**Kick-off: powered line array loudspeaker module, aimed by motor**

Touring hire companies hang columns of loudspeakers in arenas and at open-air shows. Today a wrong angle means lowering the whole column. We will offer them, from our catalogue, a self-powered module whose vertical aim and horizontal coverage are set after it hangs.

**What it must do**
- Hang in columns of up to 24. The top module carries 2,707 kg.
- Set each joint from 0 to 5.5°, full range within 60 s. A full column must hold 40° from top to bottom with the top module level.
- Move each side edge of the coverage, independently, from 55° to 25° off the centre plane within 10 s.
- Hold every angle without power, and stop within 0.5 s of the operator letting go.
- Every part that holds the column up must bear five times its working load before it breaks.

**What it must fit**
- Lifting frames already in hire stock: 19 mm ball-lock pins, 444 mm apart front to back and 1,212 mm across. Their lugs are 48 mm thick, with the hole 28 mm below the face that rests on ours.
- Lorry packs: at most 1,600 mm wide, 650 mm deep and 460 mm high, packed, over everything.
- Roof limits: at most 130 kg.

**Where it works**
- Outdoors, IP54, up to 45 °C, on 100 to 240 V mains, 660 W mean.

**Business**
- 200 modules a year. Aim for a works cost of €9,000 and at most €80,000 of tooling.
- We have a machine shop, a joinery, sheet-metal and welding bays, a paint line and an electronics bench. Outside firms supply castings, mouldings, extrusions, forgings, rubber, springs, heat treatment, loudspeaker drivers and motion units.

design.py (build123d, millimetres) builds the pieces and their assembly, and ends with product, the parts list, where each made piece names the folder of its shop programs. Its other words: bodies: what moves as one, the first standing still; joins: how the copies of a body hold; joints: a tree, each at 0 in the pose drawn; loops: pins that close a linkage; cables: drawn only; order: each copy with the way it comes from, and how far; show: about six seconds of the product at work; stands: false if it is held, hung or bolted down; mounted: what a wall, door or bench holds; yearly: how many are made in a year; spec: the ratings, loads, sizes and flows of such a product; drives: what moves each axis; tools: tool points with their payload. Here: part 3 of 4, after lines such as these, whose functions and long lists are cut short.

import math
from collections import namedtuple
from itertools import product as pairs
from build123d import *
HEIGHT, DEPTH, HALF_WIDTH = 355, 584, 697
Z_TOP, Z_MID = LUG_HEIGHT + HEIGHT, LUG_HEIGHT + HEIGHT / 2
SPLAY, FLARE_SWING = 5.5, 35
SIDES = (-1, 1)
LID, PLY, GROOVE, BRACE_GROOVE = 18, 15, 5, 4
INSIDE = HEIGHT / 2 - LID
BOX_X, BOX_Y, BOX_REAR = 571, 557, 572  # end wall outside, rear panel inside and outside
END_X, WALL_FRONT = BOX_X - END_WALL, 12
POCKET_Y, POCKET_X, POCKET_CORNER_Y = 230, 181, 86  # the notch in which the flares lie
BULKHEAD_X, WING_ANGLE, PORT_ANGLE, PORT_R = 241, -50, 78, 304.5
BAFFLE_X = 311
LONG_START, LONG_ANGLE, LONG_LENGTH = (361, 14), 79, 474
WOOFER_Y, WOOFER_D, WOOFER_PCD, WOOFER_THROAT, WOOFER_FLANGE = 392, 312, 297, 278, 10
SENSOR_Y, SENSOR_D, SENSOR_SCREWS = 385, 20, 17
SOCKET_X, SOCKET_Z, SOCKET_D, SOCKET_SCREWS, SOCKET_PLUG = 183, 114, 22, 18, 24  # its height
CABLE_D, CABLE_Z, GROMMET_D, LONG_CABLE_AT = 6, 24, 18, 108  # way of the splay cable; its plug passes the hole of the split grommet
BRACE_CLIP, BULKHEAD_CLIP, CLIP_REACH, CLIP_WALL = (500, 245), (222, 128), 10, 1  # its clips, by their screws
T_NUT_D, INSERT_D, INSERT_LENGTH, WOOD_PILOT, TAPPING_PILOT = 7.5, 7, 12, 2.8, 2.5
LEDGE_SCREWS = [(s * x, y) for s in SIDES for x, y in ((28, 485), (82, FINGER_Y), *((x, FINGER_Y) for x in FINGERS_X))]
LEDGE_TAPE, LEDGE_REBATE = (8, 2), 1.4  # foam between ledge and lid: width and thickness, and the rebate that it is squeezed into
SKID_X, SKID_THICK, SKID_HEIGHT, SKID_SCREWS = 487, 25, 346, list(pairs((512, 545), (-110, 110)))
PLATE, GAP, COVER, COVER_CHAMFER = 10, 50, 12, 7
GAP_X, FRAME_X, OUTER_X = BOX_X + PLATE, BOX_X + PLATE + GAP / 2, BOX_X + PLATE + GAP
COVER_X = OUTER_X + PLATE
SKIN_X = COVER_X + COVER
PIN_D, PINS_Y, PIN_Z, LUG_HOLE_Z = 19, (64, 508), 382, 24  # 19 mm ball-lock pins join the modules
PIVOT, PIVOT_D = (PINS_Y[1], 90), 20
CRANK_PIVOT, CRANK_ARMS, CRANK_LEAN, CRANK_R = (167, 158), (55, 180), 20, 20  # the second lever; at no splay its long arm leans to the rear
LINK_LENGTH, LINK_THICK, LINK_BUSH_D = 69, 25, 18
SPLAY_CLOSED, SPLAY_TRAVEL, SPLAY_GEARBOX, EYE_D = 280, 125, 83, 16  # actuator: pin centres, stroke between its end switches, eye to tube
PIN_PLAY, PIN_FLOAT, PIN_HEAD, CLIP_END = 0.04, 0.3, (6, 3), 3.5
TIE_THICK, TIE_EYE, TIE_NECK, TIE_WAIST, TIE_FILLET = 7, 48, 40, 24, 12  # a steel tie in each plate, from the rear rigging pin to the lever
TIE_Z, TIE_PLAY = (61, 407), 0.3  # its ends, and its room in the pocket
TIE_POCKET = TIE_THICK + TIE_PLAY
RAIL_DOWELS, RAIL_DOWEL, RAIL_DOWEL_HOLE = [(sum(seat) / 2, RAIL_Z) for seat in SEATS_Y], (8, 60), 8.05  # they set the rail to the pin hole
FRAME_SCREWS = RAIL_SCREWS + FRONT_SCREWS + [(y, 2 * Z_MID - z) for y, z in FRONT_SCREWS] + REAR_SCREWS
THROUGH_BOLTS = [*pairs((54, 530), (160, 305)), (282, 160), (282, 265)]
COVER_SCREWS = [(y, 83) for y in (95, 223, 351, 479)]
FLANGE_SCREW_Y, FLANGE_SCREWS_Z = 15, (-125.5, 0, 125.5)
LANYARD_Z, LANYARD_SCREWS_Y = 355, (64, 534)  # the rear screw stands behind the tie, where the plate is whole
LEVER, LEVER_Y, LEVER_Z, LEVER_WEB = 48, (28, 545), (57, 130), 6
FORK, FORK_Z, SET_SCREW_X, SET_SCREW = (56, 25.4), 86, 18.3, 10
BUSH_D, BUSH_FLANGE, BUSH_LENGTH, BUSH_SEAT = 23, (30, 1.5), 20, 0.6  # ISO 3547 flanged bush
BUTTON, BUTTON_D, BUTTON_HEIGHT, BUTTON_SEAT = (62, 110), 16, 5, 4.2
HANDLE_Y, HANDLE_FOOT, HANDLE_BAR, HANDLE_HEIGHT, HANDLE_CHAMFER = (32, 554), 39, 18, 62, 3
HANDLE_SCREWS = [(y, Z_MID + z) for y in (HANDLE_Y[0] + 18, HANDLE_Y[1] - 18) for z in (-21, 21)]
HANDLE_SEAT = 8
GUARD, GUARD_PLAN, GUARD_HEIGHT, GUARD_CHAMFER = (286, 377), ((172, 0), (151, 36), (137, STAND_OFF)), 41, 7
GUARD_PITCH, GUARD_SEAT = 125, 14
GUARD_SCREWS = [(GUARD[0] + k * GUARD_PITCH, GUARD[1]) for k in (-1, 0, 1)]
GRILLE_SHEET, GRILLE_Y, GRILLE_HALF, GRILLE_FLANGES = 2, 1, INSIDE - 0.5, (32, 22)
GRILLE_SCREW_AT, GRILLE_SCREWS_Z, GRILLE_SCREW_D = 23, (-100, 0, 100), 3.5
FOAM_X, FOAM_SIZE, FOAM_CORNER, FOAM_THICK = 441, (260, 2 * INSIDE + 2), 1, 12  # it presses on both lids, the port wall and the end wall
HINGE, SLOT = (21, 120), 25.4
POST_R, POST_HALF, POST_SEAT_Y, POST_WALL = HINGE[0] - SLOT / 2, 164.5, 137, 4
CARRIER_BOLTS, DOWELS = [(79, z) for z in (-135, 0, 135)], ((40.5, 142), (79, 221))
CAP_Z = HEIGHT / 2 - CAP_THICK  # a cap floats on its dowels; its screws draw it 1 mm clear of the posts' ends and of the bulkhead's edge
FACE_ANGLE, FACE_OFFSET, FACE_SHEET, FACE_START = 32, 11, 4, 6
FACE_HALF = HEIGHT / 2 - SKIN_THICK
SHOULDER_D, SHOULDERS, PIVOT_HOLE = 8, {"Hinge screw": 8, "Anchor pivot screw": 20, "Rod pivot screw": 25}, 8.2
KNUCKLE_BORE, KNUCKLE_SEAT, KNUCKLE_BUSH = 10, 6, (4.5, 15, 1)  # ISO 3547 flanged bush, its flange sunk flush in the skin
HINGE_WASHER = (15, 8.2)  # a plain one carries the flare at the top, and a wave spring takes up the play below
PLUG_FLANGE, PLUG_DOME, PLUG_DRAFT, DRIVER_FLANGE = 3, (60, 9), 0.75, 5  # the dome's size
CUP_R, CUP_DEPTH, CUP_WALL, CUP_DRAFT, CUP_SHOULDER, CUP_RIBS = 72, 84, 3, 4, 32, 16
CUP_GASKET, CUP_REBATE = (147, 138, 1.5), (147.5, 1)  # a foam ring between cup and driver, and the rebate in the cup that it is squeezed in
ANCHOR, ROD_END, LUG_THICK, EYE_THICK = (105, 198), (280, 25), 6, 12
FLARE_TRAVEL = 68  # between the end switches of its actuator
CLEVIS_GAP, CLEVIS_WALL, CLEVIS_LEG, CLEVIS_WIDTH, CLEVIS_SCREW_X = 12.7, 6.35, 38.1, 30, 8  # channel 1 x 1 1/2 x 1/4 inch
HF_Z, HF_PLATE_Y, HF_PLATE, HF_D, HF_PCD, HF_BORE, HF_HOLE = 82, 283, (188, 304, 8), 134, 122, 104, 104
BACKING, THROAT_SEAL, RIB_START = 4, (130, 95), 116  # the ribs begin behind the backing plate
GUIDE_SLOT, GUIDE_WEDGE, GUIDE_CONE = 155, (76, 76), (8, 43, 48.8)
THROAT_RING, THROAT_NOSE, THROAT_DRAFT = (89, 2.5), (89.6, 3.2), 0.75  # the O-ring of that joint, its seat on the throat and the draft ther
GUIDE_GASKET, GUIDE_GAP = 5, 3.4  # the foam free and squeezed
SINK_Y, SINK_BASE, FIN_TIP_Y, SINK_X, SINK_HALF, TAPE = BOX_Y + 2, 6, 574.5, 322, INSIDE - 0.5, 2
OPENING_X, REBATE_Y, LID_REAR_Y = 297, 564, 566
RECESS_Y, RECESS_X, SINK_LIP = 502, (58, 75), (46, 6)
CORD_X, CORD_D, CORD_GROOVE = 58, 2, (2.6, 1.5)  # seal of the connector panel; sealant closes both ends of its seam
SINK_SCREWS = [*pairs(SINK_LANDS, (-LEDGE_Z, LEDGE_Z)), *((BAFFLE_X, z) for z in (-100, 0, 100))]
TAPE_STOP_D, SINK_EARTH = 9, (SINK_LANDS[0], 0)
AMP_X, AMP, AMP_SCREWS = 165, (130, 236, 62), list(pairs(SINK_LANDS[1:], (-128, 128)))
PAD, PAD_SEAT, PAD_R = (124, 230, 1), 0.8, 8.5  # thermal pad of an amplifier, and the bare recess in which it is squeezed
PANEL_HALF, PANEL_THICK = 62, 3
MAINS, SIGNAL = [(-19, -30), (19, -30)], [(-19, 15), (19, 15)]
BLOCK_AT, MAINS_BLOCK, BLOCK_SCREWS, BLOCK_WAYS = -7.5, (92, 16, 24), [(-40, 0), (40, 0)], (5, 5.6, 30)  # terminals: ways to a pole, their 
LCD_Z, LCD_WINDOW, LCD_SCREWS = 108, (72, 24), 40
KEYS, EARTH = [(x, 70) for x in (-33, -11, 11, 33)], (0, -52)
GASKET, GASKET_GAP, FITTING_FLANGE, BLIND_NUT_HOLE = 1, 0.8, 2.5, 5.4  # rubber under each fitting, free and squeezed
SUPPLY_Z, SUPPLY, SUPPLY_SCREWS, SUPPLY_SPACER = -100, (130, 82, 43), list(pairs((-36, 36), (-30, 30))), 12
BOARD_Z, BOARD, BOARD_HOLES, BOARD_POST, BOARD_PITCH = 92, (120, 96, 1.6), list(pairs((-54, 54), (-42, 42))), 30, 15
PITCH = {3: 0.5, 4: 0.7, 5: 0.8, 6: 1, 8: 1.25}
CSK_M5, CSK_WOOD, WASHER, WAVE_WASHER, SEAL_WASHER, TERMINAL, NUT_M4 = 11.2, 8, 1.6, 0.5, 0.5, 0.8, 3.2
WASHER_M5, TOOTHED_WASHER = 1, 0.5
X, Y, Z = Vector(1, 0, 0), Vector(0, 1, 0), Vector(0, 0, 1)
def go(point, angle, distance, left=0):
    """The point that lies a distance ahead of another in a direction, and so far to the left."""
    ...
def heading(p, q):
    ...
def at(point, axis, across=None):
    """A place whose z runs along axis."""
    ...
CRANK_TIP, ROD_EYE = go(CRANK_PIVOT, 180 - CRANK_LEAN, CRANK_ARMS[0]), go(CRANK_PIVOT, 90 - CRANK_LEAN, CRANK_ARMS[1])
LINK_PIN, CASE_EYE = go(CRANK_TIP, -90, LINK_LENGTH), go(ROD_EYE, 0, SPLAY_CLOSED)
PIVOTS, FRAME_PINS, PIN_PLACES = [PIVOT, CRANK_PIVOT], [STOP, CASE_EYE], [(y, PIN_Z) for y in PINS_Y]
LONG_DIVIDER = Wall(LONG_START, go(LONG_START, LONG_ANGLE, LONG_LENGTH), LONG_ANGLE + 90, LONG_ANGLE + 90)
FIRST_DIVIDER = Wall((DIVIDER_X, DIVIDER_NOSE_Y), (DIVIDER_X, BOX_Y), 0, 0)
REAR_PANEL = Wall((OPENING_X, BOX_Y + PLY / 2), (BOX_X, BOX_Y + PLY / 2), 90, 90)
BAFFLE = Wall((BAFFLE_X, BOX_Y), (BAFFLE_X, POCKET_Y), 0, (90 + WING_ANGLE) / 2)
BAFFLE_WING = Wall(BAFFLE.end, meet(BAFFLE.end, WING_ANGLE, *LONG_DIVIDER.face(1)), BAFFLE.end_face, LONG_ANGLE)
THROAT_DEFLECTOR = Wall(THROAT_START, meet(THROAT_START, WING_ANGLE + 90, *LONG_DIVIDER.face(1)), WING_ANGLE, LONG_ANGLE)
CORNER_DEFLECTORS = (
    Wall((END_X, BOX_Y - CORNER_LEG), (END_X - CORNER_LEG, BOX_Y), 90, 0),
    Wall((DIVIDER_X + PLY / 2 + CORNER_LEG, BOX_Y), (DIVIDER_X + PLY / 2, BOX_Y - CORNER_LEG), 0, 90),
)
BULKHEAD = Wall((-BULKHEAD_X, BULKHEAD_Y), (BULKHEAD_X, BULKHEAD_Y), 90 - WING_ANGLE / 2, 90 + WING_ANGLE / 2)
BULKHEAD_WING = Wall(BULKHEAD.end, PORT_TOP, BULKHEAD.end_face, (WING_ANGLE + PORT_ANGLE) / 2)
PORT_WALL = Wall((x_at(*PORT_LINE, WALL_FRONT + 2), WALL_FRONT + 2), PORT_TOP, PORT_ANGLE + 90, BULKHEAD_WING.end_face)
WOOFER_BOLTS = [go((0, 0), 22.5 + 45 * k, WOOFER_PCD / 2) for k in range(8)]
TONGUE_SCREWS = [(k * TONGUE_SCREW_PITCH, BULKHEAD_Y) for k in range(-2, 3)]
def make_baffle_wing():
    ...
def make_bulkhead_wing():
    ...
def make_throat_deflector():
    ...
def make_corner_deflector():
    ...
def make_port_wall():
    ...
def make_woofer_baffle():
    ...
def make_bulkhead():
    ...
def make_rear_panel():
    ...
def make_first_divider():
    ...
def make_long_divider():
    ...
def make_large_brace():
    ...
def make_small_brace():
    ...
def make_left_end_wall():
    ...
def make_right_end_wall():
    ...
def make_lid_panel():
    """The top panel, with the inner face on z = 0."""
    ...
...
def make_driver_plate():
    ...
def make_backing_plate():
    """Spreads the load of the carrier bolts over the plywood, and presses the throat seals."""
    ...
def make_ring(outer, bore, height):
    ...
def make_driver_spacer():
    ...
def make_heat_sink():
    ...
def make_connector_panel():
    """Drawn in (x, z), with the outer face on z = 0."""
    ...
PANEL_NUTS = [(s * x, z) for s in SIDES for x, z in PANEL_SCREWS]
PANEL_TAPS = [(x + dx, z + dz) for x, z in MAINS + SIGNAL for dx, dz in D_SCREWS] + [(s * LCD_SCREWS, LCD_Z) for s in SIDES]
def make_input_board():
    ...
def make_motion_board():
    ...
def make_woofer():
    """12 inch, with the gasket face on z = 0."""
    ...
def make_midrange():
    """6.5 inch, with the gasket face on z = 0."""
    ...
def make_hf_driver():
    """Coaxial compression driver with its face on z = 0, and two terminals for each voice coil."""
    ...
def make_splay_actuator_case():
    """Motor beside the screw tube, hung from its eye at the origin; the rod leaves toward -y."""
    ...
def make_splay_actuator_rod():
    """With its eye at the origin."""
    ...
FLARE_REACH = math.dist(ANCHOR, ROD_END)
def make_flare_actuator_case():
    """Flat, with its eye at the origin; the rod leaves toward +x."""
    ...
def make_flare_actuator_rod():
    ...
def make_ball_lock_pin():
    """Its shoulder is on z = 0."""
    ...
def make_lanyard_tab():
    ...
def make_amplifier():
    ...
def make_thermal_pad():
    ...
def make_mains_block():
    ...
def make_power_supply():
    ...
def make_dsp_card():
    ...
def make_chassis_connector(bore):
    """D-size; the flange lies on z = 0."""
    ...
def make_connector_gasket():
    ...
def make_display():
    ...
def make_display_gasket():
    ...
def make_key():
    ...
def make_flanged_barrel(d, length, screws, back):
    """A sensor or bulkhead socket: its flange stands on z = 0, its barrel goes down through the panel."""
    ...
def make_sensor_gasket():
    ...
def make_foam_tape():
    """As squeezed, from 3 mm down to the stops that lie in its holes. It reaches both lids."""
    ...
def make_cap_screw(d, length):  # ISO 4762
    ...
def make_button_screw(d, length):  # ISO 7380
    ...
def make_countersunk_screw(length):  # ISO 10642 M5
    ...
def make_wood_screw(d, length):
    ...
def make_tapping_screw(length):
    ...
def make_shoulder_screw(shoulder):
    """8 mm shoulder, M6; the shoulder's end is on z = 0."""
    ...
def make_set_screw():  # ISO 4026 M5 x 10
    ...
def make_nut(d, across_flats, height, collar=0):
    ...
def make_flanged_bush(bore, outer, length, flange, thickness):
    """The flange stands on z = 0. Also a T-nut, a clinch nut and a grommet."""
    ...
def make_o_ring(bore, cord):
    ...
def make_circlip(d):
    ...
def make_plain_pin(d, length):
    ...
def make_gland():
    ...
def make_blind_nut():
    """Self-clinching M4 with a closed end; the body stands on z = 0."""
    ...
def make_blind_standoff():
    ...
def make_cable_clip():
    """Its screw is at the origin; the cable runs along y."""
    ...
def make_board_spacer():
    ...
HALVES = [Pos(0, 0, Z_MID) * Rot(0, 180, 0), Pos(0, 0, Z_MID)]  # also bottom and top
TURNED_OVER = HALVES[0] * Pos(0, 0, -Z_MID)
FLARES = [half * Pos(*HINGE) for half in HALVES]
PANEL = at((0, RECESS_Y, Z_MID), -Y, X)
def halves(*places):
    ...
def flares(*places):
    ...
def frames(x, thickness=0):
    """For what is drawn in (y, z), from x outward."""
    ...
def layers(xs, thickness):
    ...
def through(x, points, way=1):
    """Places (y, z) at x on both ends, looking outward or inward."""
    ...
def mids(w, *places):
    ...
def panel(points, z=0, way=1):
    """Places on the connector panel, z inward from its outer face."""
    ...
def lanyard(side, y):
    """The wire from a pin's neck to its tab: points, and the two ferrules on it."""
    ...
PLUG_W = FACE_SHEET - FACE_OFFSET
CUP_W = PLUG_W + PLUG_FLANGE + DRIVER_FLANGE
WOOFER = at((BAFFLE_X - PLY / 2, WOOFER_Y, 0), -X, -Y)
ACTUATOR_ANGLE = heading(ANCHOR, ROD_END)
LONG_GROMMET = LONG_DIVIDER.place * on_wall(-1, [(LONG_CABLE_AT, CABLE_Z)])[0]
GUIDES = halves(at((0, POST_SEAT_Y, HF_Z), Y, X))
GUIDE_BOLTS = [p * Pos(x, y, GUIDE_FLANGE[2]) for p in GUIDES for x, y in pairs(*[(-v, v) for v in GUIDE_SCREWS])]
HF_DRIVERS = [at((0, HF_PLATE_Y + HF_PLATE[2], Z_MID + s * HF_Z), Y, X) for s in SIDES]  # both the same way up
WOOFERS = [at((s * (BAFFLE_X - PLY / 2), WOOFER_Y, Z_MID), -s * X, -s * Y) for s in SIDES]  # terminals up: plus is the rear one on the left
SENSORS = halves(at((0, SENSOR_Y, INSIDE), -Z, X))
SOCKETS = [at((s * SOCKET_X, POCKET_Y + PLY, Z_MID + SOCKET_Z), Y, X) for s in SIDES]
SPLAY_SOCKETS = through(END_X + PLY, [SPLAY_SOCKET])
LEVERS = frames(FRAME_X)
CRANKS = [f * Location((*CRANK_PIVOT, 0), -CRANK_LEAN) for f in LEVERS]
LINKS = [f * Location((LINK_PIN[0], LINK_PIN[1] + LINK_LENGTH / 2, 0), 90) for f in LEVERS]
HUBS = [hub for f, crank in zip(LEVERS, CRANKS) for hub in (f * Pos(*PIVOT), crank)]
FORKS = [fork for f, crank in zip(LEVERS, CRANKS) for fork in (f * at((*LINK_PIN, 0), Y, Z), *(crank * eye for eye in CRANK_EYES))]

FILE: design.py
ANCHORS = [at((s * ANCHOR[0], CLEVIS_Y, Z_MID), -Y, X) for s in SIDES]
ROD_PIVOTS = [Pos(s * ROD_END[0], ROD_END[1], Z_MID + CLEVIS_GAP / 2 + LUG_THICK - SHOULDERS["Rod pivot screw"]) for s in SIDES]
CABLE_CLIPS = [place for s, half in zip(SIDES, HALVES) for place in (half * Pos(*BRACE_CLIP, PLY / 2), at((s * BULKHEAD_CLIP[0], POCKET_Y + PLY, Z_MID + BULKHEAD_CLIP[1]), Y, -Z))]
SINK_SEATS = [at((x, REBATE_Y if x == BAFFLE_X else BOX_Y, z), Y) for x, z in SINK_SCREWS]
SINK_EARTHS = halves(at((SINK_EARTH[0], SINK_Y, SINK_EARTH[1]), -Y))
STUD_LEVELS = [PANEL_THICK + TOOTHED_WASHER + NUT_M4 * bool(k) + k * TERMINAL for k in range(5)]  # the inlet's earth has the first nut to itself
BOARD_POSTS = [(x, BOARD_Z + z) for x, z in BOARD_HOLES]
BOARD_LEVELS = [BOARD_POST + k * (BOARD_PITCH + BOARD[2]) for k in range(3)]
SUPPLY_POSTS = [(x, SUPPLY_Z + z) for x, z in SUPPLY_SCREWS]
BLOCK_POSTS = [(x, BLOCK_AT + z) for x, z in BLOCK_SCREWS]

if __name__ == "__main__":
    def copies(piece, places):
        return [place * piece for place in places]

    cap_m6x70, csk_m5x20, tapping = make_cap_screw(6, 70), make_countersunk_screw(20), make_tapping_screw(13)
    wood_screw, t_nut = make_wood_screw(4, 25), make_flanged_bush(6, T_NUT_D, 9, 19, 1.2)
    assembly = Compound(children=[
        HALVES[0] * Pos(0, 0, INSIDE) * make_bottom_panel(),  # Bottom panel-1
        HALVES[1] * Pos(0, 0, INSIDE) * make_lid_panel(),  # Lid panel-1
        frames(END_X)[0] * make_left_end_wall(),  # Left end wall-1
        frames(END_X)[1] * make_right_end_wall(),  # Right end wall-1
        *copies(make_rear_panel(), halves(REAR_PANEL.place)),  # Rear panel
        *copies(make_woofer_baffle(), halves(BAFFLE.place)),  # Woofer baffle
        *copies(make_baffle_wing(), halves(BAFFLE_WING.place)),  # Baffle wing
        *copies(make_first_divider(), halves(FIRST_DIVIDER.place)),  # First divider
        *copies(make_long_divider(), halves(LONG_DIVIDER.place)),  # Long divider
        *copies(make_throat_deflector(), halves(THROAT_DEFLECTOR.place)),  # Throat deflector
        *copies(make_corner_deflector(), halves(*[wall.place for wall in CORNER_DEFLECTORS])),  # Corner deflector
        *copies(make_large_brace(), HALVES),  # Large brace
        *copies(make_small_brace(), HALVES),  # Small brace
        HALVES[1] * BULKHEAD.place * make_bulkhead(),  # Bulkhead-1
        *copies(make_bulkhead_wing(), halves(BULKHEAD_WING.place)),  # Bulkhead wing
        *copies(make_port_wall(), halves(PORT_WALL.place)),  # Port wall
        *copies(make_rear_ledge(), halves(Pos(0, 0, INSIDE - PLY))),  # Rear ledge
        *copies(make_ledge_tape(), halves(Pos(0, 0, INSIDE - LEDGE_REBATE))),  # Ledge tape
        *copies(wood_screw, halves(*[at((*p, INSIDE - PLY), -Z) for p in LEDGE_SCREWS])),  # Ledge screw
        *copies(make_corner_skid(), HALVES),  # Corner skid
        *copies(wood_screw, halves(*[at((x, DEPTH, z), Y) for x, z in SKID_SCREWS])),  # Skid screw
        *copies(t_nut, through(END_X, THROUGH_BOLTS, -1)),  # Frame T-nut
        *copies(t_nut, halves(*[WOOFER * at((*p, -PLY), -Z) for p in WOOFER_BOLTS])),  # Woofer T-nut
        *copies(make_ring(INSERT_D, 4, INSERT_LENGTH), halves(*[at((x, BOX_Y, z), -Y) for x, z in SINK_SCREWS])),  # Threaded insert
        *copies(make_flanged_bush(CABLE_D, GROMMET_D, PLY - 1, GROMMET_D + 4, 2), halves(LONG_GROMMET)),  # Grommet
        *copies(make_cable_clip(), CABLE_CLIPS),  # Cable clip
        *copies(tapping, [p * Pos(0, 0, 2 * CLIP_WALL) for p in CABLE_CLIPS]),  # Clip screw
        frames(BOX_X)[0] * make_left_inner_plate(),  # Left inner plate-1
        frames(BOX_X)[1] * make_right_inner_plate(),  # Right inner plate-1
        frames(OUTER_X)[0] * make_left_outer_plate(),  # Left outer plate-1

        frames(OUTER_X)[1] * make_right_outer_plate(),  # Right outer plate-1
        *copies(make_rear_tie(), layers((GAP_X - TIE_POCKET, OUTER_X + TIE_PLAY), TIE_THICK)),  # Rear tie
        *copies(make_top_rail(), frames(GAP_X, GAP)),  # Top rail
        *copies(make_plain_pin(*RAIL_DOWEL), through(FRAME_X - RAIL_DOWEL[1] / 2, RAIL_DOWELS)),  # Rail dowel
        *copies(make_front_block(), [TURNED_OVER * place for place in reversed(frames(GAP_X, GAP))]),  # Front block
        *copies(make_front_half_block(), layers((GAP_X, FRAME_X), GAP / 2)),  # Front half block
        *copies(make_rear_block(), layers((GAP_X, FRAME_X), GAP / 2)),  # Rear block
        *copies(make_frame_spacer(), through(FRAME_X, THROUGH_BOLTS)),  # Frame spacer
        *copies(make_ring(12, 6.4, WASHER), through(COVER_X, FRAME_SCREWS)),  # Frame washer
        *copies(cap_m6x70, through(COVER_X + WASHER, FRAME_SCREWS)),  # Frame screw
        *copies(make_ring(12, 6.4, WASHER), through(COVER_X, THROUGH_BOLTS)),  # Bolt washer
        *copies(make_cap_screw(6, 100), through(COVER_X + WASHER, THROUGH_BOLTS)),  # Through bolt
        *copies(make_splay_lever(), LEVERS),  # Splay lever
        *copies(make_bell_crank(), CRANKS),  # Bell crank
        *copies(make_splay_link(), LINKS),  # Splay link
        *copies(make_ring(LINK_BUSH_D, EYE_D, LINK_THICK), [p * Pos(s * LINK_LENGTH / 2, 0, -LINK_THICK / 2) for p in LINKS for s in SIDES]),  # Link bush
        *copies(make_flanged_bush(PIVOT_D, BUSH_D, BUSH_LENGTH, *BUSH_FLANGE), [p * at((0, 0, s * (LEVER / 2 - BUSH_SEAT)), s * Z) for p in HUBS for s in SIDES]),  # Pivot bush
        *copies(make_guide_button(), [f * at((*BUTTON, s * (LEVER / 2 - BUTTON_SEAT)), s * Z) for f in LEVERS for s in SIDES]),  # Guide button
        *copies(make_pivot_pin(), through(COVER_X, PIVOTS)),  # Pivot pin
        *copies(make_frame_pin(), through(COVER_X, FRAME_PINS)),  # Frame pin
        *copies(make_circlip(PIVOT_D), through(BOX_X - 0.35, PIVOTS, -1)),  # Pivot circlip
        *copies(make_circlip(EYE_D), through(BOX_X - 0.35, FRAME_PINS, -1)),  # Pin circlip
        *copies(make_rod_pin(), through(FRAME_X, [LINK_PIN, CRANK_TIP])),  # Rod pin
        *copies(make_eye_pin(), through(FRAME_X + LEVER / 2, [ROD_EYE])),  # Eye pin
        *copies(make_circlip(EYE_D), through(FRAME_X - LEVER / 2 - 0.35, [ROD_EYE], -1)),  # Eye circlip
        *copies(make_set_screw(), [p * Pos(SET_SCREW_X, 0, (EYE_D - PIN_PLAY) / 2 + SET_SCREW) for p in FORKS]),  # Set screw
        *copies(make_splay_actuator_case(), [f * Location((*CASE_EYE, 0), -90) for f in LEVERS]),  # Splay actuator case
        *copies(make_splay_actuator_rod(), [f * Location((*ROD_EYE, 0), -90) for f in LEVERS]),  # Splay actuator rod
        frames(COVER_X)[0] * make_left_end_cover(),  # Left end cover-1
        frames(COVER_X)[1] * make_right_end_cover(),  # Right end cover-1
        *copies(csk_m5x20, through(SKIN_X, COVER_SCREWS + [(FLANGE_SCREW_Y, Z_MID + z) for z in FLANGE_SCREWS_Z])),  # Cover screw
        *copies(make_handle(), [Location((s * SKIN_X, sum(HANDLE_Y) / 2, Z_MID), -90 * s) for s in SIDES]),  # Handle
        *copies(make_cap_screw(8, 30), through(SKIN_X + HANDLE_SEAT, HANDLE_SCREWS)),  # Handle screw
        *copies(make_guard(), [Location((s * SKIN_X, *GUARD), -90 * s) for s in SIDES]),  # Guard
        *copies(make_cap_screw(6, 35), through(SKIN_X + GUARD_SEAT, GUARD_SCREWS)),  # Guard screw
        *copies(make_ball_lock_pin(), through(COVER_X, PIN_PLACES)),  # Ball-lock pin
        *copies(make_lanyard_tab(), [p * Rot(0, 0, turn) for p, turn in zip(through(SKIN_X, [(LANYARD_SCREWS_Y[0] + 6, LANYARD_Z), (LANYARD_SCREWS_Y[1] - 6, LANYARD_Z)]), (0, 180, 0, 180))]),  # Lanyard tab
        *copies(make_button_screw(4, 20), through(SKIN_X + 1, [(y, LANYARD_Z) for y in LANYARD_SCREWS_Y])),  # Lanyard screw
        *copies(make_ring(5, 1.5, 14), [place for s in SIDES for y in PINS_Y for place in lanyard(s, y)[1]]),  # Ferrule
        *copies(make_grille(), HALVES),  # Grille
        *copies(make_grille_foam(), halves(at((FOAM_X, GRILLE_Y + GRILLE_SHEET, 0), Y, X))),  # Grille foam
        *copies(make_flanged_bush(5, 6.4, 0.9, 8.7, 2), halves(*[at((COVER_X - GRILLE_SHEET, FLANGE_SCREW_Y, z), -X) for z in FLANGE_SCREWS_Z])),  # Clinch nut
        *copies(make_wood_screw(GRILLE_SCREW_D, 12), halves(*GRILLE_SCREWS)),  # Grille screw
        *copies(make_woofer(), WOOFERS),  # Woofer
        *copies(make_cap_screw(6, 25), halves(*[WOOFER * Pos(*p, WOOFER_FLANGE) for p in WOOFER_BOLTS])),  # Woofer screw
        *copies(make_sensor_gasket(), SENSORS),  # Sensor gasket
        *copies(make_flanged_barrel(SENSOR_D, LID - 2, SENSOR_SCREWS, 12 - GASKET_GAP), [p * Pos(0, 0, GASKET_GAP) for p in SENSORS]),  # Infrared sensor
        *copies(tapping, [p * Pos(s * SENSOR_SCREWS, 0, GASKET_GAP + FITTING_FLANGE) for p in SENSORS for s in SIDES]),  # Sensor screw
        *copies(make_flanged_barrel(SOCKET_D, PLY + SOCKET_PLUG, SOCKET_SCREWS, SOCKET_PLUG), SOCKETS + SPLAY_SOCKETS),  # Bulkhead socket
        *copies(tapping, [p * Pos(s * SOCKET_SCREWS, 0, FITTING_FLANGE) for p in SOCKETS + SPLAY_SOCKETS for s in SIDES]),  # Socket screw
        *copies(make_hinge_post(), HALVES),  # Hinge post
        *copies(make_carrier_cap(), halves(Pos(0, 0, CAP_Z))),  # Carrier cap
        *copies(make_plain_pin(4, 14), halves(*[Pos(s * x, y, CAP_Z - 8) for s in SIDES for x, y in DOWELS])),  # Cap dowel
        *copies(make_countersunk_screw(12), halves(*[Pos(*p, HEIGHT / 2) for p in TONGUE_SCREWS])),  # Tongue screw
        *copies(make_anchor_clevis(), ANCHORS),  # Anchor clevis
        *copies(make_cap_screw(5, 12), [p * Pos(s * CLEVIS_SCREW_X, 0, CLEVIS_WALL) for p in ANCHORS for s in SIDES]),  # Anchor screw
        *copies(make_waveguide(), GUIDES),  # Waveguide
        *copies(make_ring(10, 5.3, WAVE_WASHER), GUIDE_BOLTS),  # Wave washer
        *copies(make_cap_screw(5, 12), [p * Pos(0, 0, WAVE_WASHER) for p in GUIDE_BOLTS]),  # Waveguide screw
        *copies(make_hf_throat(), GUIDES),  # HF throat
        *copies(make_o_ring(*THROAT_RING), [p * Pos(0, 0, GUIDE_WEDGE[1] + THROAT_NOSE[1] / 2) for p in GUIDES]),  # Throat O-ring
        *copies(make_waveguide_gasket(), halves(at((0, HF_PLATE_Y - GUIDE_GAP, HF_Z), Y))),  # Waveguide gasket
        *copies(make_throat_seal(), halves(at((0, POCKET_Y + PLY - GUIDE_GAP, HF_Z), Y))),  # Throat seal
        at((0, POCKET_Y + PLY, Z_MID), Y, X) * make_backing_plate(),  # Backing plate-1
        at((0, HF_PLATE_Y, Z_MID), Y, X) * make_driver_plate(),  # Driver plate-1
        *copies(make_driver_spacer(), halves(*[at((x, POCKET_Y + PLY + BACKING, z), Y) for x, z in CARRIER_BOLTS])),  # Driver spacer
        *copies(cap_m6x70, halves(*[at((x, HF_PLATE_Y + HF_PLATE[2], z), Y) for x, z in CARRIER_BOLTS])),  # Carrier bolt
        *copies(make_hf_driver(), HF_DRIVERS),  # HF driver
        *copies(make_wave_core(), [p * Rot(180, 0, 0) for p in HF_DRIVERS]),  # Wave core
        *copies(make_cap_screw(5, 20), [p * Pos(x, y, 13) for p in HF_DRIVERS for x, y in HF_BOLTS]),  # HF screw
        *copies(make_flare_face(), FLARES),  # Flare face
        *copies(make_right_hand_skin(), flares(Pos(0, 0, FACE_HALF))),  # Right-hand skin
        *copies(make_left_hand_skin(), flares(Pos(0, 0, -FACE_HALF))),  # Left-hand skin
        *copies(make_rod_lug(), halves(*[Pos(*ROD_END, s * (CLEVIS_GAP + LUG_THICK) / 2) for s in SIDES])),  # Rod lug
        *copies(make_flanged_bush(SHOULDER_D + 0.04, KNUCKLE_BORE, *KNUCKLE_BUSH), flares(*[at((0, 0, s * (FACE_HALF + KNUCKLE_BUSH[2])), -s * Z) for s in SIDES])),  # Hinge bush
        *copies(make_ring(*HINGE_WASHER, FACE_HALF - POST_HALF), [Pos(s * HINGE[0], HINGE[1], Z_MID + POST_HALF) for s in SIDES]),  # Thrust washer
        *copies(make_ring(*HINGE_WASHER, FACE_HALF - POST_HALF), [Pos(s * HINGE[0], HINGE[1], Z_MID - FACE_HALF) for s in SIDES]),  # Hinge wave washer
        *copies(make_shoulder_screw(SHOULDERS["Hinge screw"]), flares(*[at((0, 0, s * POST_HALF), s * Z) for s in SIDES])),  # Hinge screw
        *copies(make_phase_plug(), mids(PLUG_W)),  # Phase plug
        *copies(make_midrange(), mids(PLUG_W + PLUG_FLANGE)),  # Midrange
        *copies(make_midrange_cup(), mids(CUP_W)),  # Midrange cup
        *copies(make_cup_gasket(), mids(CUP_W + CUP_REBATE[1] - CUP_GASKET[2])),  # Cup gasket
        *copies(make_countersunk_screw(25), mids(-FACE_OFFSET, *[at((*p, 0), -Z) for p in MID_BOLTS])),  # Midrange screw
        *copies(make_ring(10, 5.3, WASHER_M5), mids(CUP_W + CUP_WALL, *[Pos(*p) for p in MID_BOLTS])),  # Midrange washer
        *copies(make_nut(5, 8, 4.7, 1.5), mids(CUP_W + CUP_WALL + WASHER_M5, *[Pos(*p) for p in MID_BOLTS])),  # Midrange nut
        *copies(make_gland(), mids(CUP_W + CUP_DEPTH)),  # Cup gland
        *copies(make_nut(12, 18, 6), mids(CUP_W + CUP_DEPTH - CUP_WALL - 6)),  # Gland nut
        *copies(make_flare_actuator_case(), halves(Location((*ANCHOR, 0), ACTUATOR_ANGLE))),  # Flare actuator case
        *copies(make_flare_actuator_rod(), halves(Location((*ROD_END, 0), ACTUATOR_ANGLE))),  # Flare actuator rod
        *copies(make_shoulder_screw(SHOULDERS["Anchor pivot screw"]), [Pos(s * ANCHOR[0], ANCHOR[1], Z_MID - CLEVIS_GAP / 2) for s in SIDES]),  # Anchor pivot screw
        *copies(make_shoulder_screw(SHOULDERS["Rod pivot screw"]), ROD_PIVOTS),  # Rod pivot screw
        *copies(make_nut(6, 10, 5.2, 1.8), [p * Rot(180, 0, 0) for p in ROD_PIVOTS]),  # Rod pivot nut
        HALVES[1] * make_foam_tape(),  # Foam tape-1
        *copies(make_ring(TAPE_STOP_D, 4.3, TAPE), halves(*SINK_SEATS)),  # Tape stop
        *copies(make_heat_sink(), HALVES),  # Heat sink
        *copies(make_plain_pin(CORD_D, 2 * SINK_HALF), halves(Pos(CORD_X, RECESS_Y + CORD_GROOVE[1] / 2, -SINK_HALF))),  # Seal cord
        *copies(make_button_screw(4, 25), halves(*[at((x, FIN_TIP_Y, z), Y) for x, z in SINK_SCREWS])),  # Sink screw
        *copies(make_thermal_pad(), halves(at((AMP_X, SINK_Y + PAD_SEAT, 0), -Y, X))),  # Thermal pad
        *copies(make_amplifier(), halves(at((AMP_X, SINK_Y, 0), -Y, X))),  # Amplifier
        *copies(make_cap_screw(4, 12), halves(*[at((x, SINK_Y - 4, z), -Y) for x, z in AMP_SCREWS])),  # Amplifier screw
        PANEL * make_connector_panel(),  # Connector panel-1
        *copies(make_blind_nut(), panel(PANEL_NUTS, PANEL_THICK)),  # Panel nut
        *copies(make_button_screw(4, 12), panel(PANEL_NUTS, -SINK_LIP[1], -1)),  # Panel screw
        *copies(make_connector_gasket(), panel(MAINS + SIGNAL, 0, -1)),  # Connector gasket
        panel(MAINS, -GASKET_GAP, -1)[0] * make_chassis_connector(19),  # Mains inlet-1
        panel(MAINS, -GASKET_GAP, -1)[1] * make_chassis_connector(17),  # Mains outlet-1
        *copies(make_chassis_connector(18), panel(SIGNAL, -GASKET_GAP, -1)),  # Signal connector
        panel([(0, LCD_Z)], 0, -1)[0] * make_display_gasket(),  # Display gasket-1
        panel([(0, LCD_Z)], -GASKET_GAP, -1)[0] * make_display(),  # Display-1
        *copies(make_button_screw(3, 8), panel(PANEL_TAPS, -GASKET_GAP - FITTING_FLANGE, -1)),  # Connector screw
        *copies(make_ring(16, 12, GASKET), panel(KEYS, 0, -1)),  # Key seal
        *copies(make_key(), panel(KEYS, -GASKET_GAP, -1)),  # Key
        *copies(make_nut(12, 18, 6), panel(KEYS, PANEL_THICK)),  # Key nut
        panel([EARTH])[0] * make_plain_pin(4, 15),  # Earth stud-1
        *copies(make_ring(8, 4.3, TOOTHED_WASHER), [*panel([EARTH], PANEL_THICK), *SINK_EARTHS]),  # Earth washer
        *copies(make_ring(9, 4.3, TERMINAL), [*(panel([EARTH], z)[0] for z in STUD_LEVELS[:4]), *(p * Pos(0, 0, TOOTHED_WASHER) for p in SINK_EARTHS)]),  # Earth lug
        *copies(make_nut(4, 7, NUT_M4), [panel([EARTH], z)[0] for z in (STUD_LEVELS[0] + TERMINAL, STUD_LEVELS[4])]),  # Earth nut
        *copies(make_button_screw(4, 8), [p * Pos(0, 0, TOOTHED_WASHER + TERMINAL) for p in SINK_EARTHS]),  # Earth screw
        panel([(0, BLOCK_AT)], PANEL_THICK)[0] * make_mains_block(),  # Mains block-1
        *copies(make_button_screw(3, 8), panel(BLOCK_POSTS, -SEAL_WASHER, -1)),  # Block screw
        panel([(0, SUPPLY_Z)], PANEL_THICK + SUPPLY_SPACER)[0] * make_power_supply(),  # Power supply-1
        *copies(make_ring(7, 3.2, SUPPLY_SPACER), panel(SUPPLY_POSTS, PANEL_THICK)),  # Supply spacer
        *copies(make_ring(7, 3.2, SEAL_WASHER), panel(SUPPLY_POSTS + BLOCK_POSTS, 0, -1)),  # Sealing washer
        *copies(make_button_screw(3, 20), panel(SUPPLY_POSTS, -SEAL_WASHER, -1)),  # Supply screw
        *copies(make_blind_standoff(), panel(BOARD_POSTS)),  # Board standoff
        panel([(0, BOARD_Z)], BOARD_LEVELS[0])[0] * make_input_board(),  # Input board-1
        panel([(0, BOARD_Z)], BOARD_LEVELS[1])[0] * make_dsp_card(),  # DSP card-1
        panel([(0, BOARD_Z)], BOARD_LEVELS[2])[0] * make_motion_board(),  # Motion board-1
        *copies(make_board_spacer(), [p for z in BOARD_LEVELS[:2] for p in panel(BOARD_POSTS, z + BOARD[2])]),  # Board spacer
        *copies(make_button_screw(3, 6), panel(BOARD_POSTS, BOARD_LEVELS[2] + BOARD[2])),  # Board screw
    ])

# ================================================================ product
SIDE_NAMES = ("left", "right")


def every(piece, count, first=1):
    return [f"{piece}-{k}" for k in range(first, first + count)]


def of(k, piece, count=1):
    """The copies of a piece on side k (0 left or bottom, 1 right or top), where each side has count."""
    return every(piece, count, 1 + k * count)


def one(k, piece):
    return f"{piece}-{k + 1}"


def end_wall(k):
    return f"{SIDE_NAMES[k].title()} end wall-1"


def side_plate(k, which):
    return f"{SIDE_NAMES[k].title()} {which} plate-1"


LIDS = ("Bottom panel-1", "Lid panel-1")


def made(name, material, finish):
    return {name: {"folder": name.lower().replace(" ", "_").replace("-", "_"), "material": material, "finish": finish}}


def bought(name, what, finish=None, material=None, grams=None, **more):
    words = {"bought": what, "finish": finish, "material": material, "grams": grams, **more}
    return {name: {key: value for key, value in words.items() if value is not None}}


def thread(male, d, start, end, pitch=None, where=(0, 0)):
    return {"male": male, "d": d, "pitch": pitch or PITCH[d], "from": [*where, start], "to": [*where, end]}


POLYUREA = "#242425 paint"
POWDER, BLACK, STAINLESS = "#202021 paint", "#1b1b1c plastic", "stainless steel 304"
ALUMINIUM, BENT_ALUMINIUM, EXTRUDED = "aluminium 6061-T6", "aluminium 5052-H32", "aluminium 6063-T6"
SPLAY_ACTUATOR = f"linear actuator 24 V 10000 N 2.5 mm/s 3.5 A, {SPLAY_TRAVEL} mm stroke, self-locking, safety nut, end switches and potentiometer, IP66"
FLARE_ACTUATOR = f"linear actuator 24 V 750 N 10 mm/s 1.5 A, {FLARE_TRAVEL} mm stroke, self-locking, end switches and potentiometer, IP66"
WALLS = ("Rear panel", "Woofer baffle", "Baffle wing", "First divider", "Long divider", "Throat deflector", "Bulkhead wing", "Port wall")

PIECES = {name: words for piece in [
    *[made(name, "plywood", POLYUREA) for name in ("Lid panel", "Bottom panel", "Left end wall", "Right end wall", *WALLS, "Corner deflector", "Large brace", "Small brace", "Bulkhead",
                                                   "Rear ledge", "Corner skid", "Left end cover", "Right end cover")],
    *[made(name, ALUMINIUM, "aluminium") for name in ("Left inner plate", "Right inner plate", "Left outer plate", "Right outer plate", "Top rail", "Front half block", "Rear block",
                                                      "Frame spacer", "Bell crank", "Splay link", "Driver plate", "Backing plate", "Driver spacer")],
    made("Splay lever", "aluminium 7075-T73", "aluminium"),
    made("Rear tie", "wear steel 450 HB", "zinc steel"),
    *[made(name, ALUMINIUM, POWDER) for name in ("Front block", "Handle", "Guard", "Carrier cap", "Right-hand skin", "Left-hand skin")],
    *[made(name, BENT_ALUMINIUM, POWDER) for name in ("Grille", "Flare face", "Rod lug", "Connector panel")],
    *[made(name, EXTRUDED, POWDER) for name in ("Hinge post", "Anchor clevis", "Heat sink")],
    *[made(name, "stainless steel 420", "stainless steel") for name in ("Pivot pin", "Frame pin", "Eye pin", "Rod pin")],
    made("Guide button", "acetal (POM)", BLACK),
    made("Waveguide", "ABS", BLACK),
    *[made(name, "PC", BLACK) for name in ("HF throat", "Wave core")],  # they lie against the HF drivers, which run hotter than the woofers' chamber
    made("Midrange cup", "PA6-GF30", BLACK),  # the motor inside it runs at 100 C
    made("Phase plug", "bakelite", BLACK),
    *[made(name, "foam", "#070707 plastic") for name in ("Grille foam", "Waveguide gasket", "Throat seal", "Cup gasket")],
    *[made(name, "FR4", "green plastic") for name in ("Input board", "Motion board")],
    # The earth stud and screws go in dry, on pads that are masked from the powder, with a toothed washer under the lug
    *[bought(name, size, "blackened steel", STAINLESS) for size, names in {
        "WOOD 4x25": ("Ledge screw", "Skid screw"), "WOOD 3.5x12": ("Grille screw",), "TAPPING 3.5x13": ("Clip screw", "Sensor screw", "Socket screw"),
        "ISO4762 M6x70": ("Frame screw", "Carrier bolt"), "ISO4762 M6x100": ("Through bolt",), "ISO7089 M6": ("Frame washer", "Bolt washer"),
        "ISO4762 M8x30": ("Handle screw",), "ISO4762 M6x35": ("Guard screw",), "ISO4762 M6x25": ("Woofer screw",),
        "ISO4762 M5x12": ("Anchor screw", "Waveguide screw"), "DIN137 M5": ("Wave washer",), "ISO4762 M5x20": ("HF screw",), "ISO4762 M4x12": ("Amplifier screw",),
        "ISO10642 M5x20": ("Cover screw",), "ISO10642 M5x12": ("Tongue screw",), "ISO10642 M5x25": ("Midrange screw",), "ISO7040 M5": ("Midrange nut",), "ISO7089 M5": ("Midrange washer",),
        "ISO7380 M4x20": ("Lanyard screw",), "ISO7380 M4x25": ("Sink screw",), "ISO7380 M4x12": ("Panel screw",), "ISO7380 M3x20": ("Supply screw",),
        "ISO7380 M3x8": ("Connector screw", "Block screw"), "ISO7380 M3x6": ("Board screw",), "ISO4026 M5x10": ("Set screw",), "ISO2338 4x14": ("Cap dowel",), "ISO2338 8x60": ("Rail dowel",),
        "CLINCH M5": ("Clinch nut",),
        "STUD M4x15": ("Earth stud",), "ISO4032 M4": ("Earth nut",), "ISO7380 M4x8": ("Earth screw",), "ISO7040 M6": ("Rod pivot nut",)}.items() for name in names],
    bought("Panel nut", "blind self-clinching nut M4", "stainless steel", STAINLESS, threads=[thread(False, 4, -0.9, 6.2)]),
    bought("Board standoff", "blind self-clinching standoff M3 x 30", "stainless steel", STAINLESS, threads=[thread(False, 3, BOARD_POST - 9.5, BOARD_POST)]),
    bought("Sealing washer", "NYLON M3", BLACK),
    *[bought(name, "pronged T-nut M6 x 9", "zinc steel", "mild steel S235", threads=[thread(False, 6, -9, 1.2)]) for name in ("Frame T-nut", "Woofer T-nut")],
    bought("Threaded insert", "barbed insert for wood M4 x 12", "zinc steel", "mild steel S235", threads=[thread(False, 4, 0, INSERT_LENGTH)]),
    bought("Grommet", "split cable grommet 6 x 18", "black rubber", "rubber EPDM"),
    bought("Cable clip", "P-clip 6", BLACK, "PA6"),
    bought("Pivot bush", "flanged bush 20 x 23 x 21.5, bronze with PTFE lining", "bronze", "phosphor bronze"),
    bought("Link bush", "plain bush 16 x 18 x 25, bronze with PTFE lining", "bronze", "phosphor bronze"),
    bought("Pivot circlip", "circlip DIN 471 20 x 1.2", "stainless steel", "stainless spring steel 301"),
    *[bought(name, "circlip DIN 471 16 x 1", "stainless steel", "stainless spring steel 301", flexible=True) for name in ("Pin circlip", "Eye circlip")],
    bought("Splay actuator case", SPLAY_ACTUATOR, BLACK, ALUMINIUM, 3700),
    bought("Splay actuator rod", SPLAY_ACTUATOR, "stainless steel", STAINLESS, 800),
    bought("Flare actuator case", FLARE_ACTUATOR, "#3a3a3c plastic", "PA6-GF30", 800),
    bought("Flare actuator rod", FLARE_ACTUATOR, "stainless steel", STAINLESS, 150),
    bought("Ball-lock pin", f"ball-lock pin {PIN_D}, for a grip of {GAP + 2 * PLATE}, button head", "blackened steel", "stainless steel 420", 240),
    bought("Lanyard tab", "lanyard tab for M4", "blackened steel", STAINLESS),
    bought("Ferrule", "wire rope ferrule 1.5", "aluminium", "aluminium 1050-H14"),
    bought("Hinge bush", "flanged polymer bush 8 x 10 x 5.5", BLACK, "acetal (POM)"),
    bought("Thrust washer", "shim ring 8.2 x 15 x 1, ground", "stainless steel", STAINLESS),
    bought("Hinge wave washer", "wave spring washer 8.2 x 15 x 0.2, 2 high when free, 30 N as fitted", "stainless steel", "stainless spring steel 301", 0.2),
    *[bought(name, f"shoulder screw 8 x {length} M6, low head, thread lock", "blackened steel", STAINLESS, threads=[thread(True, 6, 0, -9)])
      for name, length in SHOULDERS.items()],
    bought("Woofer", "12 inch neodymium woofer 8 ohm 800 W", BLACK, "aluminium A380", 5200),
    bought("Midrange", "6.5 inch neodymium midrange 16 ohm 150 W", BLACK, "aluminium A380", 1200),
    bought("HF driver", "4 inch dual-diaphragm compression driver with ring exit, two coils of 16 ohm, 250 W", BLACK, "aluminium A380", 2100),
    bought("Cup gland", "GLAND M12", BLACK),
    bought("Gland nut", "ISO4035 M12x1.5"),
    bought("Infrared sensor", "infrared transceiver 3.3 V, flanged, IP67", "#101010 plastic", "PC", 15),
    bought("Bulkhead socket", "sealed 8-pole bulkhead connector 10 A with keyed plugs", BLACK, "PA6-GF30 V0", 45),
    bought("Foam tape", "self-adhesive closed-cell EPDM foam tape 15 x 3", "black rubber", "foam"),
    bought("Ledge tape", f"self-adhesive closed-cell EPDM foam tape {LEDGE_TAPE[0]} x {LEDGE_TAPE[1]}", "black rubber", "foam"),
    bought("Throat O-ring", f"ORING {THROAT_RING[0]}x{THROAT_RING[1]}", "black rubber", "rubber EPDM"),
    bought("Thermal pad", f"soft thermal gap pad {PAD[0]} x {PAD[1]} x {PAD[2]}, 3 W/mK", "#8f94a3 plastic", "silicone", 85),
    bought("Tape stop", "plain spacer 9 x 4.3 x 2", "aluminium", ALUMINIUM),
    *[bought(name, f"{what}, 1 mm", "black rubber", "rubber EPDM") for name, what in
      (("Connector gasket", "flat gasket for a D-size flange"), ("Display gasket", "flat gasket for a 16 x 2 display"), ("Key seal", "flat sealing washer 12 x 16"),
       ("Sensor gasket", "flat gasket for a two-hole flange, 20 bore"))],
    bought("Seal cord", "round sealing cord 2 x 318", "black rubber", "rubber EPDM"),
    # All electronics stand in the woofers' vented chamber, so their boards are varnished and their parts are of the grade for air of 85 C
    bought("Amplifier", "Class D amplifier module 2 x 1500 W with 100-240 V supply, fuse, temperature output and thermal cut-out, varnished", "aluminium", BENT_ALUMINIUM, 1600),
    bought("Power supply", "enclosed power supply 100-240 V to 24 V 12.5 A 300 W, fused, varnished, for air of -40 to 85 C", "aluminium", BENT_ALUMINIUM, 550,
           threads=[thread(False, 3, 0, 7, where=p) for p in SUPPLY_SCREWS]),
    bought("Supply spacer", "plain spacer 7 x 3.2 x 12", "aluminium", ALUMINIUM),
    bought("DSP card", "DSP and Ethernet audio module 24 V 8 W, varnished, for air of -40 to 85 C", "green plastic", "FR4", 90),
    bought("Board spacer", "hexagon spacer M3 x 15, male and female", "nickel", "brass C360", threads=[thread(True, 3, 0, -6), thread(False, 3, BOARD_PITCH - 7, BOARD_PITCH)]),
    bought("Mains inlet", "locking mains inlet 250 V 16 A, D-size, IP65", BLACK, "PA6-GF30 V0", 30),
    bought("Mains outlet", "locking mains outlet 250 V 16 A, D-size, IP65", BLACK, "PA6-GF30 V0", 30),
    bought("Signal connector", "14-pin audio and Ethernet connector, D-size, IP65", "blackened steel", "zinc", 40),
    bought("Display", "sealed backlit LCD 16 x 2, 5 V", "#16222c plastic", "PC", 45),
    bought("Key", "sealed push button M12, IP67, 24 V 1 A", BLACK, "PA6-GF30", 6, threads=[thread(True, 12, 0, -13, pitch=0.75)]),
    bought("Key nut", "ISO4035 M12x0.75"),
    bought("Earth lug", "ring terminal M4", "tin", "copper"),
    bought("Earth washer", "toothed lock washer DIN 6798 A 4.3", "stainless steel", "stainless spring steel 301"),
    bought("Mains block", "lever terminal block 450 V 32 A, 3 poles of 5 ways, in a carrier with cord grips", "#8a8c90 plastic", "PA6-GF30 V0", 35,
           threads=[thread(False, 3, 0, 7, where=p) for p in BLOCK_SCREWS]),
] for name, words in piece.items()}


def side_joins(k):
    lever, grille, face = one(k, "Splay lever"), one(k, "Grille"), one(k, "Flare face")
    skins, long_divider = [one(k, "Left-hand skin"), one(k, "Right-hand skin")], one(k, "Long divider")
    walls = [end_wall(k), *(one(k, name) for name in WALLS), *of(k, "Corner deflector", 2)]
    return [
        # The walls are glued to each other too, wherever they meet; only their grooves are listed
        *[[wall, lid, "glue"] for wall in walls for lid in LIDS],
        ["Bulkhead-1", LIDS[k], "glue"],
        *[[one(k, "Large brace"), wall, "glue"] for wall in (end_wall(k), long_divider)],
        *[[one(k, "Small brace"), wall, "glue"] for wall in (one(k, "First divider"), long_divider)],
        *[[nut, end_wall(k), "press"] for nut in of(k, "Frame T-nut", 6)],
        *[[nut, one(k, "Woofer baffle"), "press"] for nut in of(k, "Woofer T-nut", 8)],
        *[[insert, seat, "press"] for seat, inserts in insert_seats(k).items() for insert in inserts],
        [one(k, "Grommet"), long_divider, "press"],
        *[[part, lever, "press"] for part in of(k, "Pivot bush", 4)[:2] + of(k, "Guide button", 2)],
        *[[bush, one(k, "Bell crank"), "press"] for bush in of(k, "Pivot bush", 4)[2:]],
        *[[bush, one(k, "Splay link"), "press"] for bush in of(k, "Link bush", 2)],
        *[[dowel, one(k, "Top rail"), "press"] for dowel in of(k, "Rail dowel", 2)],
        *[[clip, pin, "snap"] for clip, pin in zip(of(k, "Pivot circlip", 2), of(k, "Pivot pin", 2))],
        *[[clip, pin, "snap"] for clip, pin in zip(of(k, "Pin circlip", 2), of(k, "Frame pin", 2))],
        [one(k, "Eye circlip"), one(k, "Eye pin"), "snap"],
        # A tie is bedded in elastic sealant, on pins through all its bores. The sealant keeps water out of the pocket; the pins carry the load
        *[[tie, side_plate(k, which), "glue"] for tie, which in zip(of(k, "Rear tie", 2), ("inner", "outer"))],
        # Nothing bends here: the balls sink into the pin while its button is pressed, and stand locked behind the plate when it is let go
        *[[pin, side_plate(k, "inner"), "snap"] for pin in of(k, "Ball-lock pin", 2)],
        *[[nut, grille, "press"] for nut in of(k, "Clinch nut", 3)],
        [one(k, "Grille foam"), grille, "glue"],
        [one(k, "Waveguide gasket"), one(k, "HF throat"), "glue"],
        *[[gasket, cup, "glue"] for gasket, cup in zip(of(k, "Cup gasket", 2), of(k, "Midrange cup", 2))],
        [one(k, "Wave core"), one(k, "HF driver"), "glue"],  # epoxy for 120 C
        *[[tape, one(k, "Rear ledge"), "glue"] for tape in ("Foam tape-1", one(k, "Ledge tape"))],
        *[[one(k, name), one(k, "Heat sink"), "glue"] for name in ("Seal cord", "Thermal pad")],
        *[[dowel, one(k, "Carrier cap"), "press"] for dowel in of(k, "Cap dowel", 4)],
        *[[part, face, "weld"] for part in (*skins, *of(k, "Rod lug", 2))],  # TIG, ground flush outside
        *[[bush, skin, "press"] for bush, skin in zip(of(k, "Hinge bush", 2), skins)],
    ]


def insert_seats(k):
    """The inserts for heat sink k, by the panel that they sit in."""
    inserts = of(k, "Threaded insert", 9)
    return {one(1 - k, "Rear ledge"): inserts[0:6:2], one(k, "Rear ledge"): inserts[1:6:2], one(k, "Woofer baffle"): inserts[6:]}


def side_bodies(k):
    side, pins, screws, bushes = SIDE_NAMES[k], of(k, "Rod pin", 2), of(k, "Set screw", 3), of(k, "Pivot bush", 4)
    return {
        f"{side} lever": [one(k, "Splay lever"), pins[0], screws[0], *bushes[:2], *of(k, "Guide button", 2)],
        f"{side} crank": [one(k, "Bell crank"), pins[1], one(k, "Eye pin"), one(k, "Eye circlip"), *screws[1:], *bushes[2:]],
        f"{side} link": [one(k, "Splay link"), *of(k, "Link bush", 2)],
        f"{side} splay case": of(k, "Splay actuator case"),
        f"{side} splay rod": of(k, "Splay actuator rod"),
        f"{side} flare": [*(one(k, name) for name in ("Flare face", "Right-hand skin", "Left-hand skin", "Rod pivot screw", "Rod pivot nut")),
                          *(copy for name in ("Rod lug", "Hinge bush", "Phase plug", "Midrange", "Midrange cup", "Cup gasket", "Cup gland", "Gland nut") for copy in of(k, name, 2)),
                          *of(k, "Midrange screw", 8), *of(k, "Midrange washer", 8), *of(k, "Midrange nut", 8)],
        f"{side} flare case": of(k, "Flare actuator case"),
        f"{side} flare rod": of(k, "Flare actuator rod"),
    }


def swung(point, centre, angle):
    return go(centre, heading(centre, point) + angle, math.dist(centre, point))


def knee(a, to_a, b, to_b):
    """The point at these distances from a and from b, to the right of the way from a to b."""
    span = math.dist(a, b)
    return go(a, heading(a, b) - math.degrees(math.acos((to_a ** 2 + span ** 2 - to_b ** 2) / (2 * to_a * span))), to_a)


LINK_END, FLARE_END = swung(LINK_PIN, PIVOT, SPLAY), swung(ROD_END, HINGE, -FLARE_SWING)
CRANK_SWING = (heading(CRANK_PIVOT, knee(CRANK_PIVOT, CRANK_ARMS[0], LINK_END, LINK_LENGTH)) - heading(CRANK_PIVOT, CRANK_TIP)) % 360
SPLAY_STROKE = math.dist(swung(ROD_EYE, CRANK_PIVOT, CRANK_SWING), CASE_EYE) - SPLAY_CLOSED
FLARE_STROKE = math.dist(FLARE_END, ANCHOR) - FLARE_REACH
SPLAY_ARM, FLARE_ARM = SPLAY_STROKE / math.radians(SPLAY), FLARE_STROKE / math.radians(FLARE_SWING)
FLARE_TILT = ACTUATOR_ANGLE - heading(ANCHOR, FLARE_END)


def side_joints(k):
    # Cranks, links, eyes and strokes only follow their lever or flare: their ranges are what that asks of them, rounded up, and have no stops of their own
    side, s = SIDE_NAMES[k], SIDES[k]
    anchor, out = [s * ANCHOR[0], ANCHOR[1], Z_MID], go((0, 0), ACTUATOR_ANGLE, 1)
    return [
        {"name": f"{side} splay", "type": "hinge", "on": "frame", "moves": f"{side} lever", "at": [s * FRAME_X, *PIVOT], "axis": X, "range": [0, SPLAY]},
        {"name": f"{side} splay crank", "type": "hinge", "on": "frame", "moves": f"{side} crank", "at": [s * FRAME_X, *CRANK_PIVOT], "axis": X, "range": [0, math.ceil(CRANK_SWING)]},
        {"name": f"{side} splay link", "type": "hinge", "on": f"{side} crank", "moves": f"{side} link", "at": [s * FRAME_X, *CRANK_TIP], "axis": -X, "range": [0, math.ceil(CRANK_SWING)]},
        {"name": f"{side} splay eye", "type": "hinge", "on": "frame", "moves": f"{side} splay case", "at": [s * FRAME_X, *CASE_EYE], "axis": -X, "range": [-1, 2]},
        {"name": f"{side} splay stroke", "type": "slide", "on": f"{side} splay case", "moves": f"{side} splay rod", "at": [s * FRAME_X, *go(ROD_EYE, 0, 60)], "axis": -Y,
         "range": [0, math.ceil(SPLAY_STROKE)]},
        {"name": f"{side} flare", "type": "hinge", "on": "frame", "moves": f"{side} flare", "at": [s * HINGE[0], HINGE[1], Z_MID], "axis": -s * Z, "range": [0, FLARE_SWING]},
        {"name": f"{side} flare eye", "type": "hinge", "on": "frame", "moves": f"{side} flare case", "at": anchor, "axis": -s * Z, "range": [0, math.ceil(FLARE_TILT)]},
        {"name": f"{side} flare stroke", "type": "slide", "on": f"{side} flare case", "moves": f"{side} flare rod", "at": anchor, "axis": [s * out[0], out[1], 0],
         "range": [0, math.ceil(FLARE_STROKE)]},
    ]


def side_loops(k):
    side, s = SIDE_NAMES[k], SIDES[k]
    return [{"between": [f"{side} link", f"{side} lever"], "at": [s * FRAME_X, *LINK_PIN], "axis": X},
            {"between": [f"{side} splay rod", f"{side} crank"], "at": [s * FRAME_X, *ROD_EYE], "axis": X},
            {"between": [f"{side} flare rod", f"{side} flare"], "at": [s * ROD_END[0], ROD_END[1], Z_MID], "axis": Z}]


def side_drives(k):
    """Thrust and rod speed, through the stroke for each radian of the joint; the peak lies within the bridge's current limit.

    A flare has its full thrust on the way out. On the way back its edge closes on the grille, and the bridge allows 300 N at the rod.
    """
    # The brake is the actuator's self-locking screw
    return [{"joint": f"{SIDE_NAMES[k]} {name.lower()}", "by": [one(k, f"{name} actuator case"), one(k, f"{name} actuator rod")], "rated": round(newtons * arm / 1000),
             "peak": round(1.2 * newtons * arm / 1000), "speed": round(math.degrees(speed / arm), 2), "brake": True}
            for name, newtons, speed, arm in (("Splay", 10000, 2.5, SPLAY_ARM), ("Flare", 750, 10, FLARE_ARM))]


# ---------------------------------------------------------------- order of assembly
def put(copies, way=None, travel=None, **more):
    step = {"put": [copies] if isinstance(copies, str) else list(copies), **more}
    return step if way is None else {**step, "from": Vector(way), "travel": travel}


def group(name, way, travel, *steps, **more):
    return [{"group": name, "steps": list(steps)}, put("@" + name, way, travel, **more)]


def horn_steps(k):
    s, side = SIDES[k], SIDE_NAMES[k]
    inward = Vector(-s * go((0, 0), LONG_ANGLE - 90, 1)[0], go((0, 0), LONG_ANGLE + 90, 1)[1], 0)
    clip, screw = of(k, "Cable clip", 2)[0], of(k, "Clip screw", 2)[0]
    return [
        # The cabinet's splay lead is laid here, with its socket and its plug on, while the horn is still open
        *group(f"{side} horn", Z, 340, put(end_wall(k)), put(of(k, "Frame T-nut", 6), -s * X, 20), put(one(k + 2, "Bulkhead socket"), s * X, 45),
               put(of(k + 2, "Socket screw", 2), s * X, 20), put(one(k, "Large brace"), -s * X, 20),
               put(one(k, "Long divider"), inward, 20), put(one(k, "Grommet"), -inward, 20), put(one(k, "Small brace"), inward, 10), put(one(k, "First divider"), -s * X, 20),
               put(clip, s * Z, 20), put(screw, s * Z, 20)),
        *group(f"{side} baffle", Z, 340, put(one(k, "Woofer baffle")), put(of(k, "Woofer T-nut", 8), s * X, 20), put(insert_seats(k)[one(k, "Woofer baffle")], Y, 20)),
        *[put(copies, Z, 340) for copies in (*(one(k, name) for name in ("Rear panel", "Baffle wing", "Throat deflector", "Bulkhead wing", "Port wall")), of(k, "Corner deflector", 2))],
    ]


def frame_steps(k):
    s, side = SIDES[k], SIDE_NAMES[k]
    bushes, buttons, pins, screws = of(k, "Pivot bush", 4), of(k, "Guide button", 2), of(k, "Rod pin", 2), of(k, "Set screw", 3)
    short_arm, long_arm = (Vector(0, *go((0, 0), angle - CRANK_LEAN, 1)) for angle in (180, 90))
    link = group(f"{side} link", Z, 50, put(one(k, "Splay link")), put(of(k, "Link bush", 2), X, 30))
    crank = group(f"{side} crank", Z, 60, put(one(k, "Bell crank")), put(bushes[2], -X, 25), put(bushes[3], X, 25))
    linkage = group(f"{side} linkage", s * X, 70, put(one(k, "Splay lever")), put([bushes[0], buttons[0]], -X, 25), put([bushes[1], buttons[1]], X, 25),
                    *link, put(pins[0], X, 50), put(screws[0], Z, 20), *crank, put(pins[1], X, 50), put(screws[1], short_arm, 20),
                    put([one(k, "Splay actuator case"), one(k, "Splay actuator rod")], Y, 50),
                    put(one(k, "Eye pin"), s * X, 60), put(one(k, "Eye circlip"), -s * X, 10), put(screws[2], long_arm, 20))
    ties, blocks = of(k, "Rear tie", 2), list(zip(of(k, "Front half block", 2), of(k, "Rear block", 2)))
    outer = group(f"{side} outer plate", s * X, 20, put(side_plate(k, "outer")), put(ties[1], -s * X, 10))
    rail = group(f"{side} rail", s * X, 20, put(one(k, "Top rail")), put(of(k, "Rail dowel", 2), s * X, 60))
    return [
        *group(f"{side} frame", s * X, 40, put(side_plate(k, "inner")), put(ties[0], s * X, 10), put(of(k, "Frame spacer", 6), s * X, 20), *linkage, *rail,
               put([one(k, "Front block"), *blocks[0]], s * X, 20), put(blocks[1], s * X, 20), *outer,
               put(of(k, "Frame washer", 9), s * X, 10), put(of(k, "Frame screw", 9), s * X, 75), put([*of(k, "Pivot pin", 2), *of(k, "Frame pin", 2)], s * X, 80),
               put([*of(k, "Pivot circlip", 2), *of(k, "Pin circlip", 2)], -s * X, 10)),
        put(of(k, "Bolt washer", 6), s * X, 10), put(of(k, "Through bolt", 6), s * X, 105),
        put([one(k, "Bulkhead socket"), of(k, "Cable clip", 2)[1]], Y, 380), put([*of(k, "Socket screw", 2), of(k, "Clip screw", 2)[1]], Y, 360),
        put(one(k, "Woofer"), path=[-15 * s * X, 360 * Y]), put(of(k, "Woofer screw", 8), path=[-175 * s * X, 360 * Y]),
    ]


def outside_steps(k):
    s, side = SIDES[k], SIDE_NAMES[k]
    port = Vector(*go((0, 0), PORT_ANGLE + 180, 1))
    return [
        *group(f"{side} grille", (s * port.X, port.Y, 0), 45, put(one(k, "Grille")), put(of(k, "Clinch nut", 3), -s * X, 10), put(one(k, "Grille foam"), Y, 20)),
        put(of(k, "Grille screw", 3), (s * GRILLE_NORMAL.X, GRILLE_NORMAL.Y, 0), 20),
        put(one(k, "Corner skid"), Y, 20), put(of(k, "Skid screw", 4), Y, 30),
        put(f"{side.title()} end cover-1", s * X, 20), put(of(k, "Cover screw", 7), s * X, 25),
        put([one(k, "Handle"), one(k, "Guard"), *of(k, "Lanyard tab", 2)], s * X, 10),
        put([*of(k, "Handle screw", 4), *of(k, "Guard screw", 3), *of(k, "Lanyard screw", 2)], s * X, 70),
        put(of(k, "Ball-lock pin", 2), s * X, 105), put(of(k, "Ferrule", 4), in_place="threaded"),  # they come crimped on the pin's lanyard
    ]
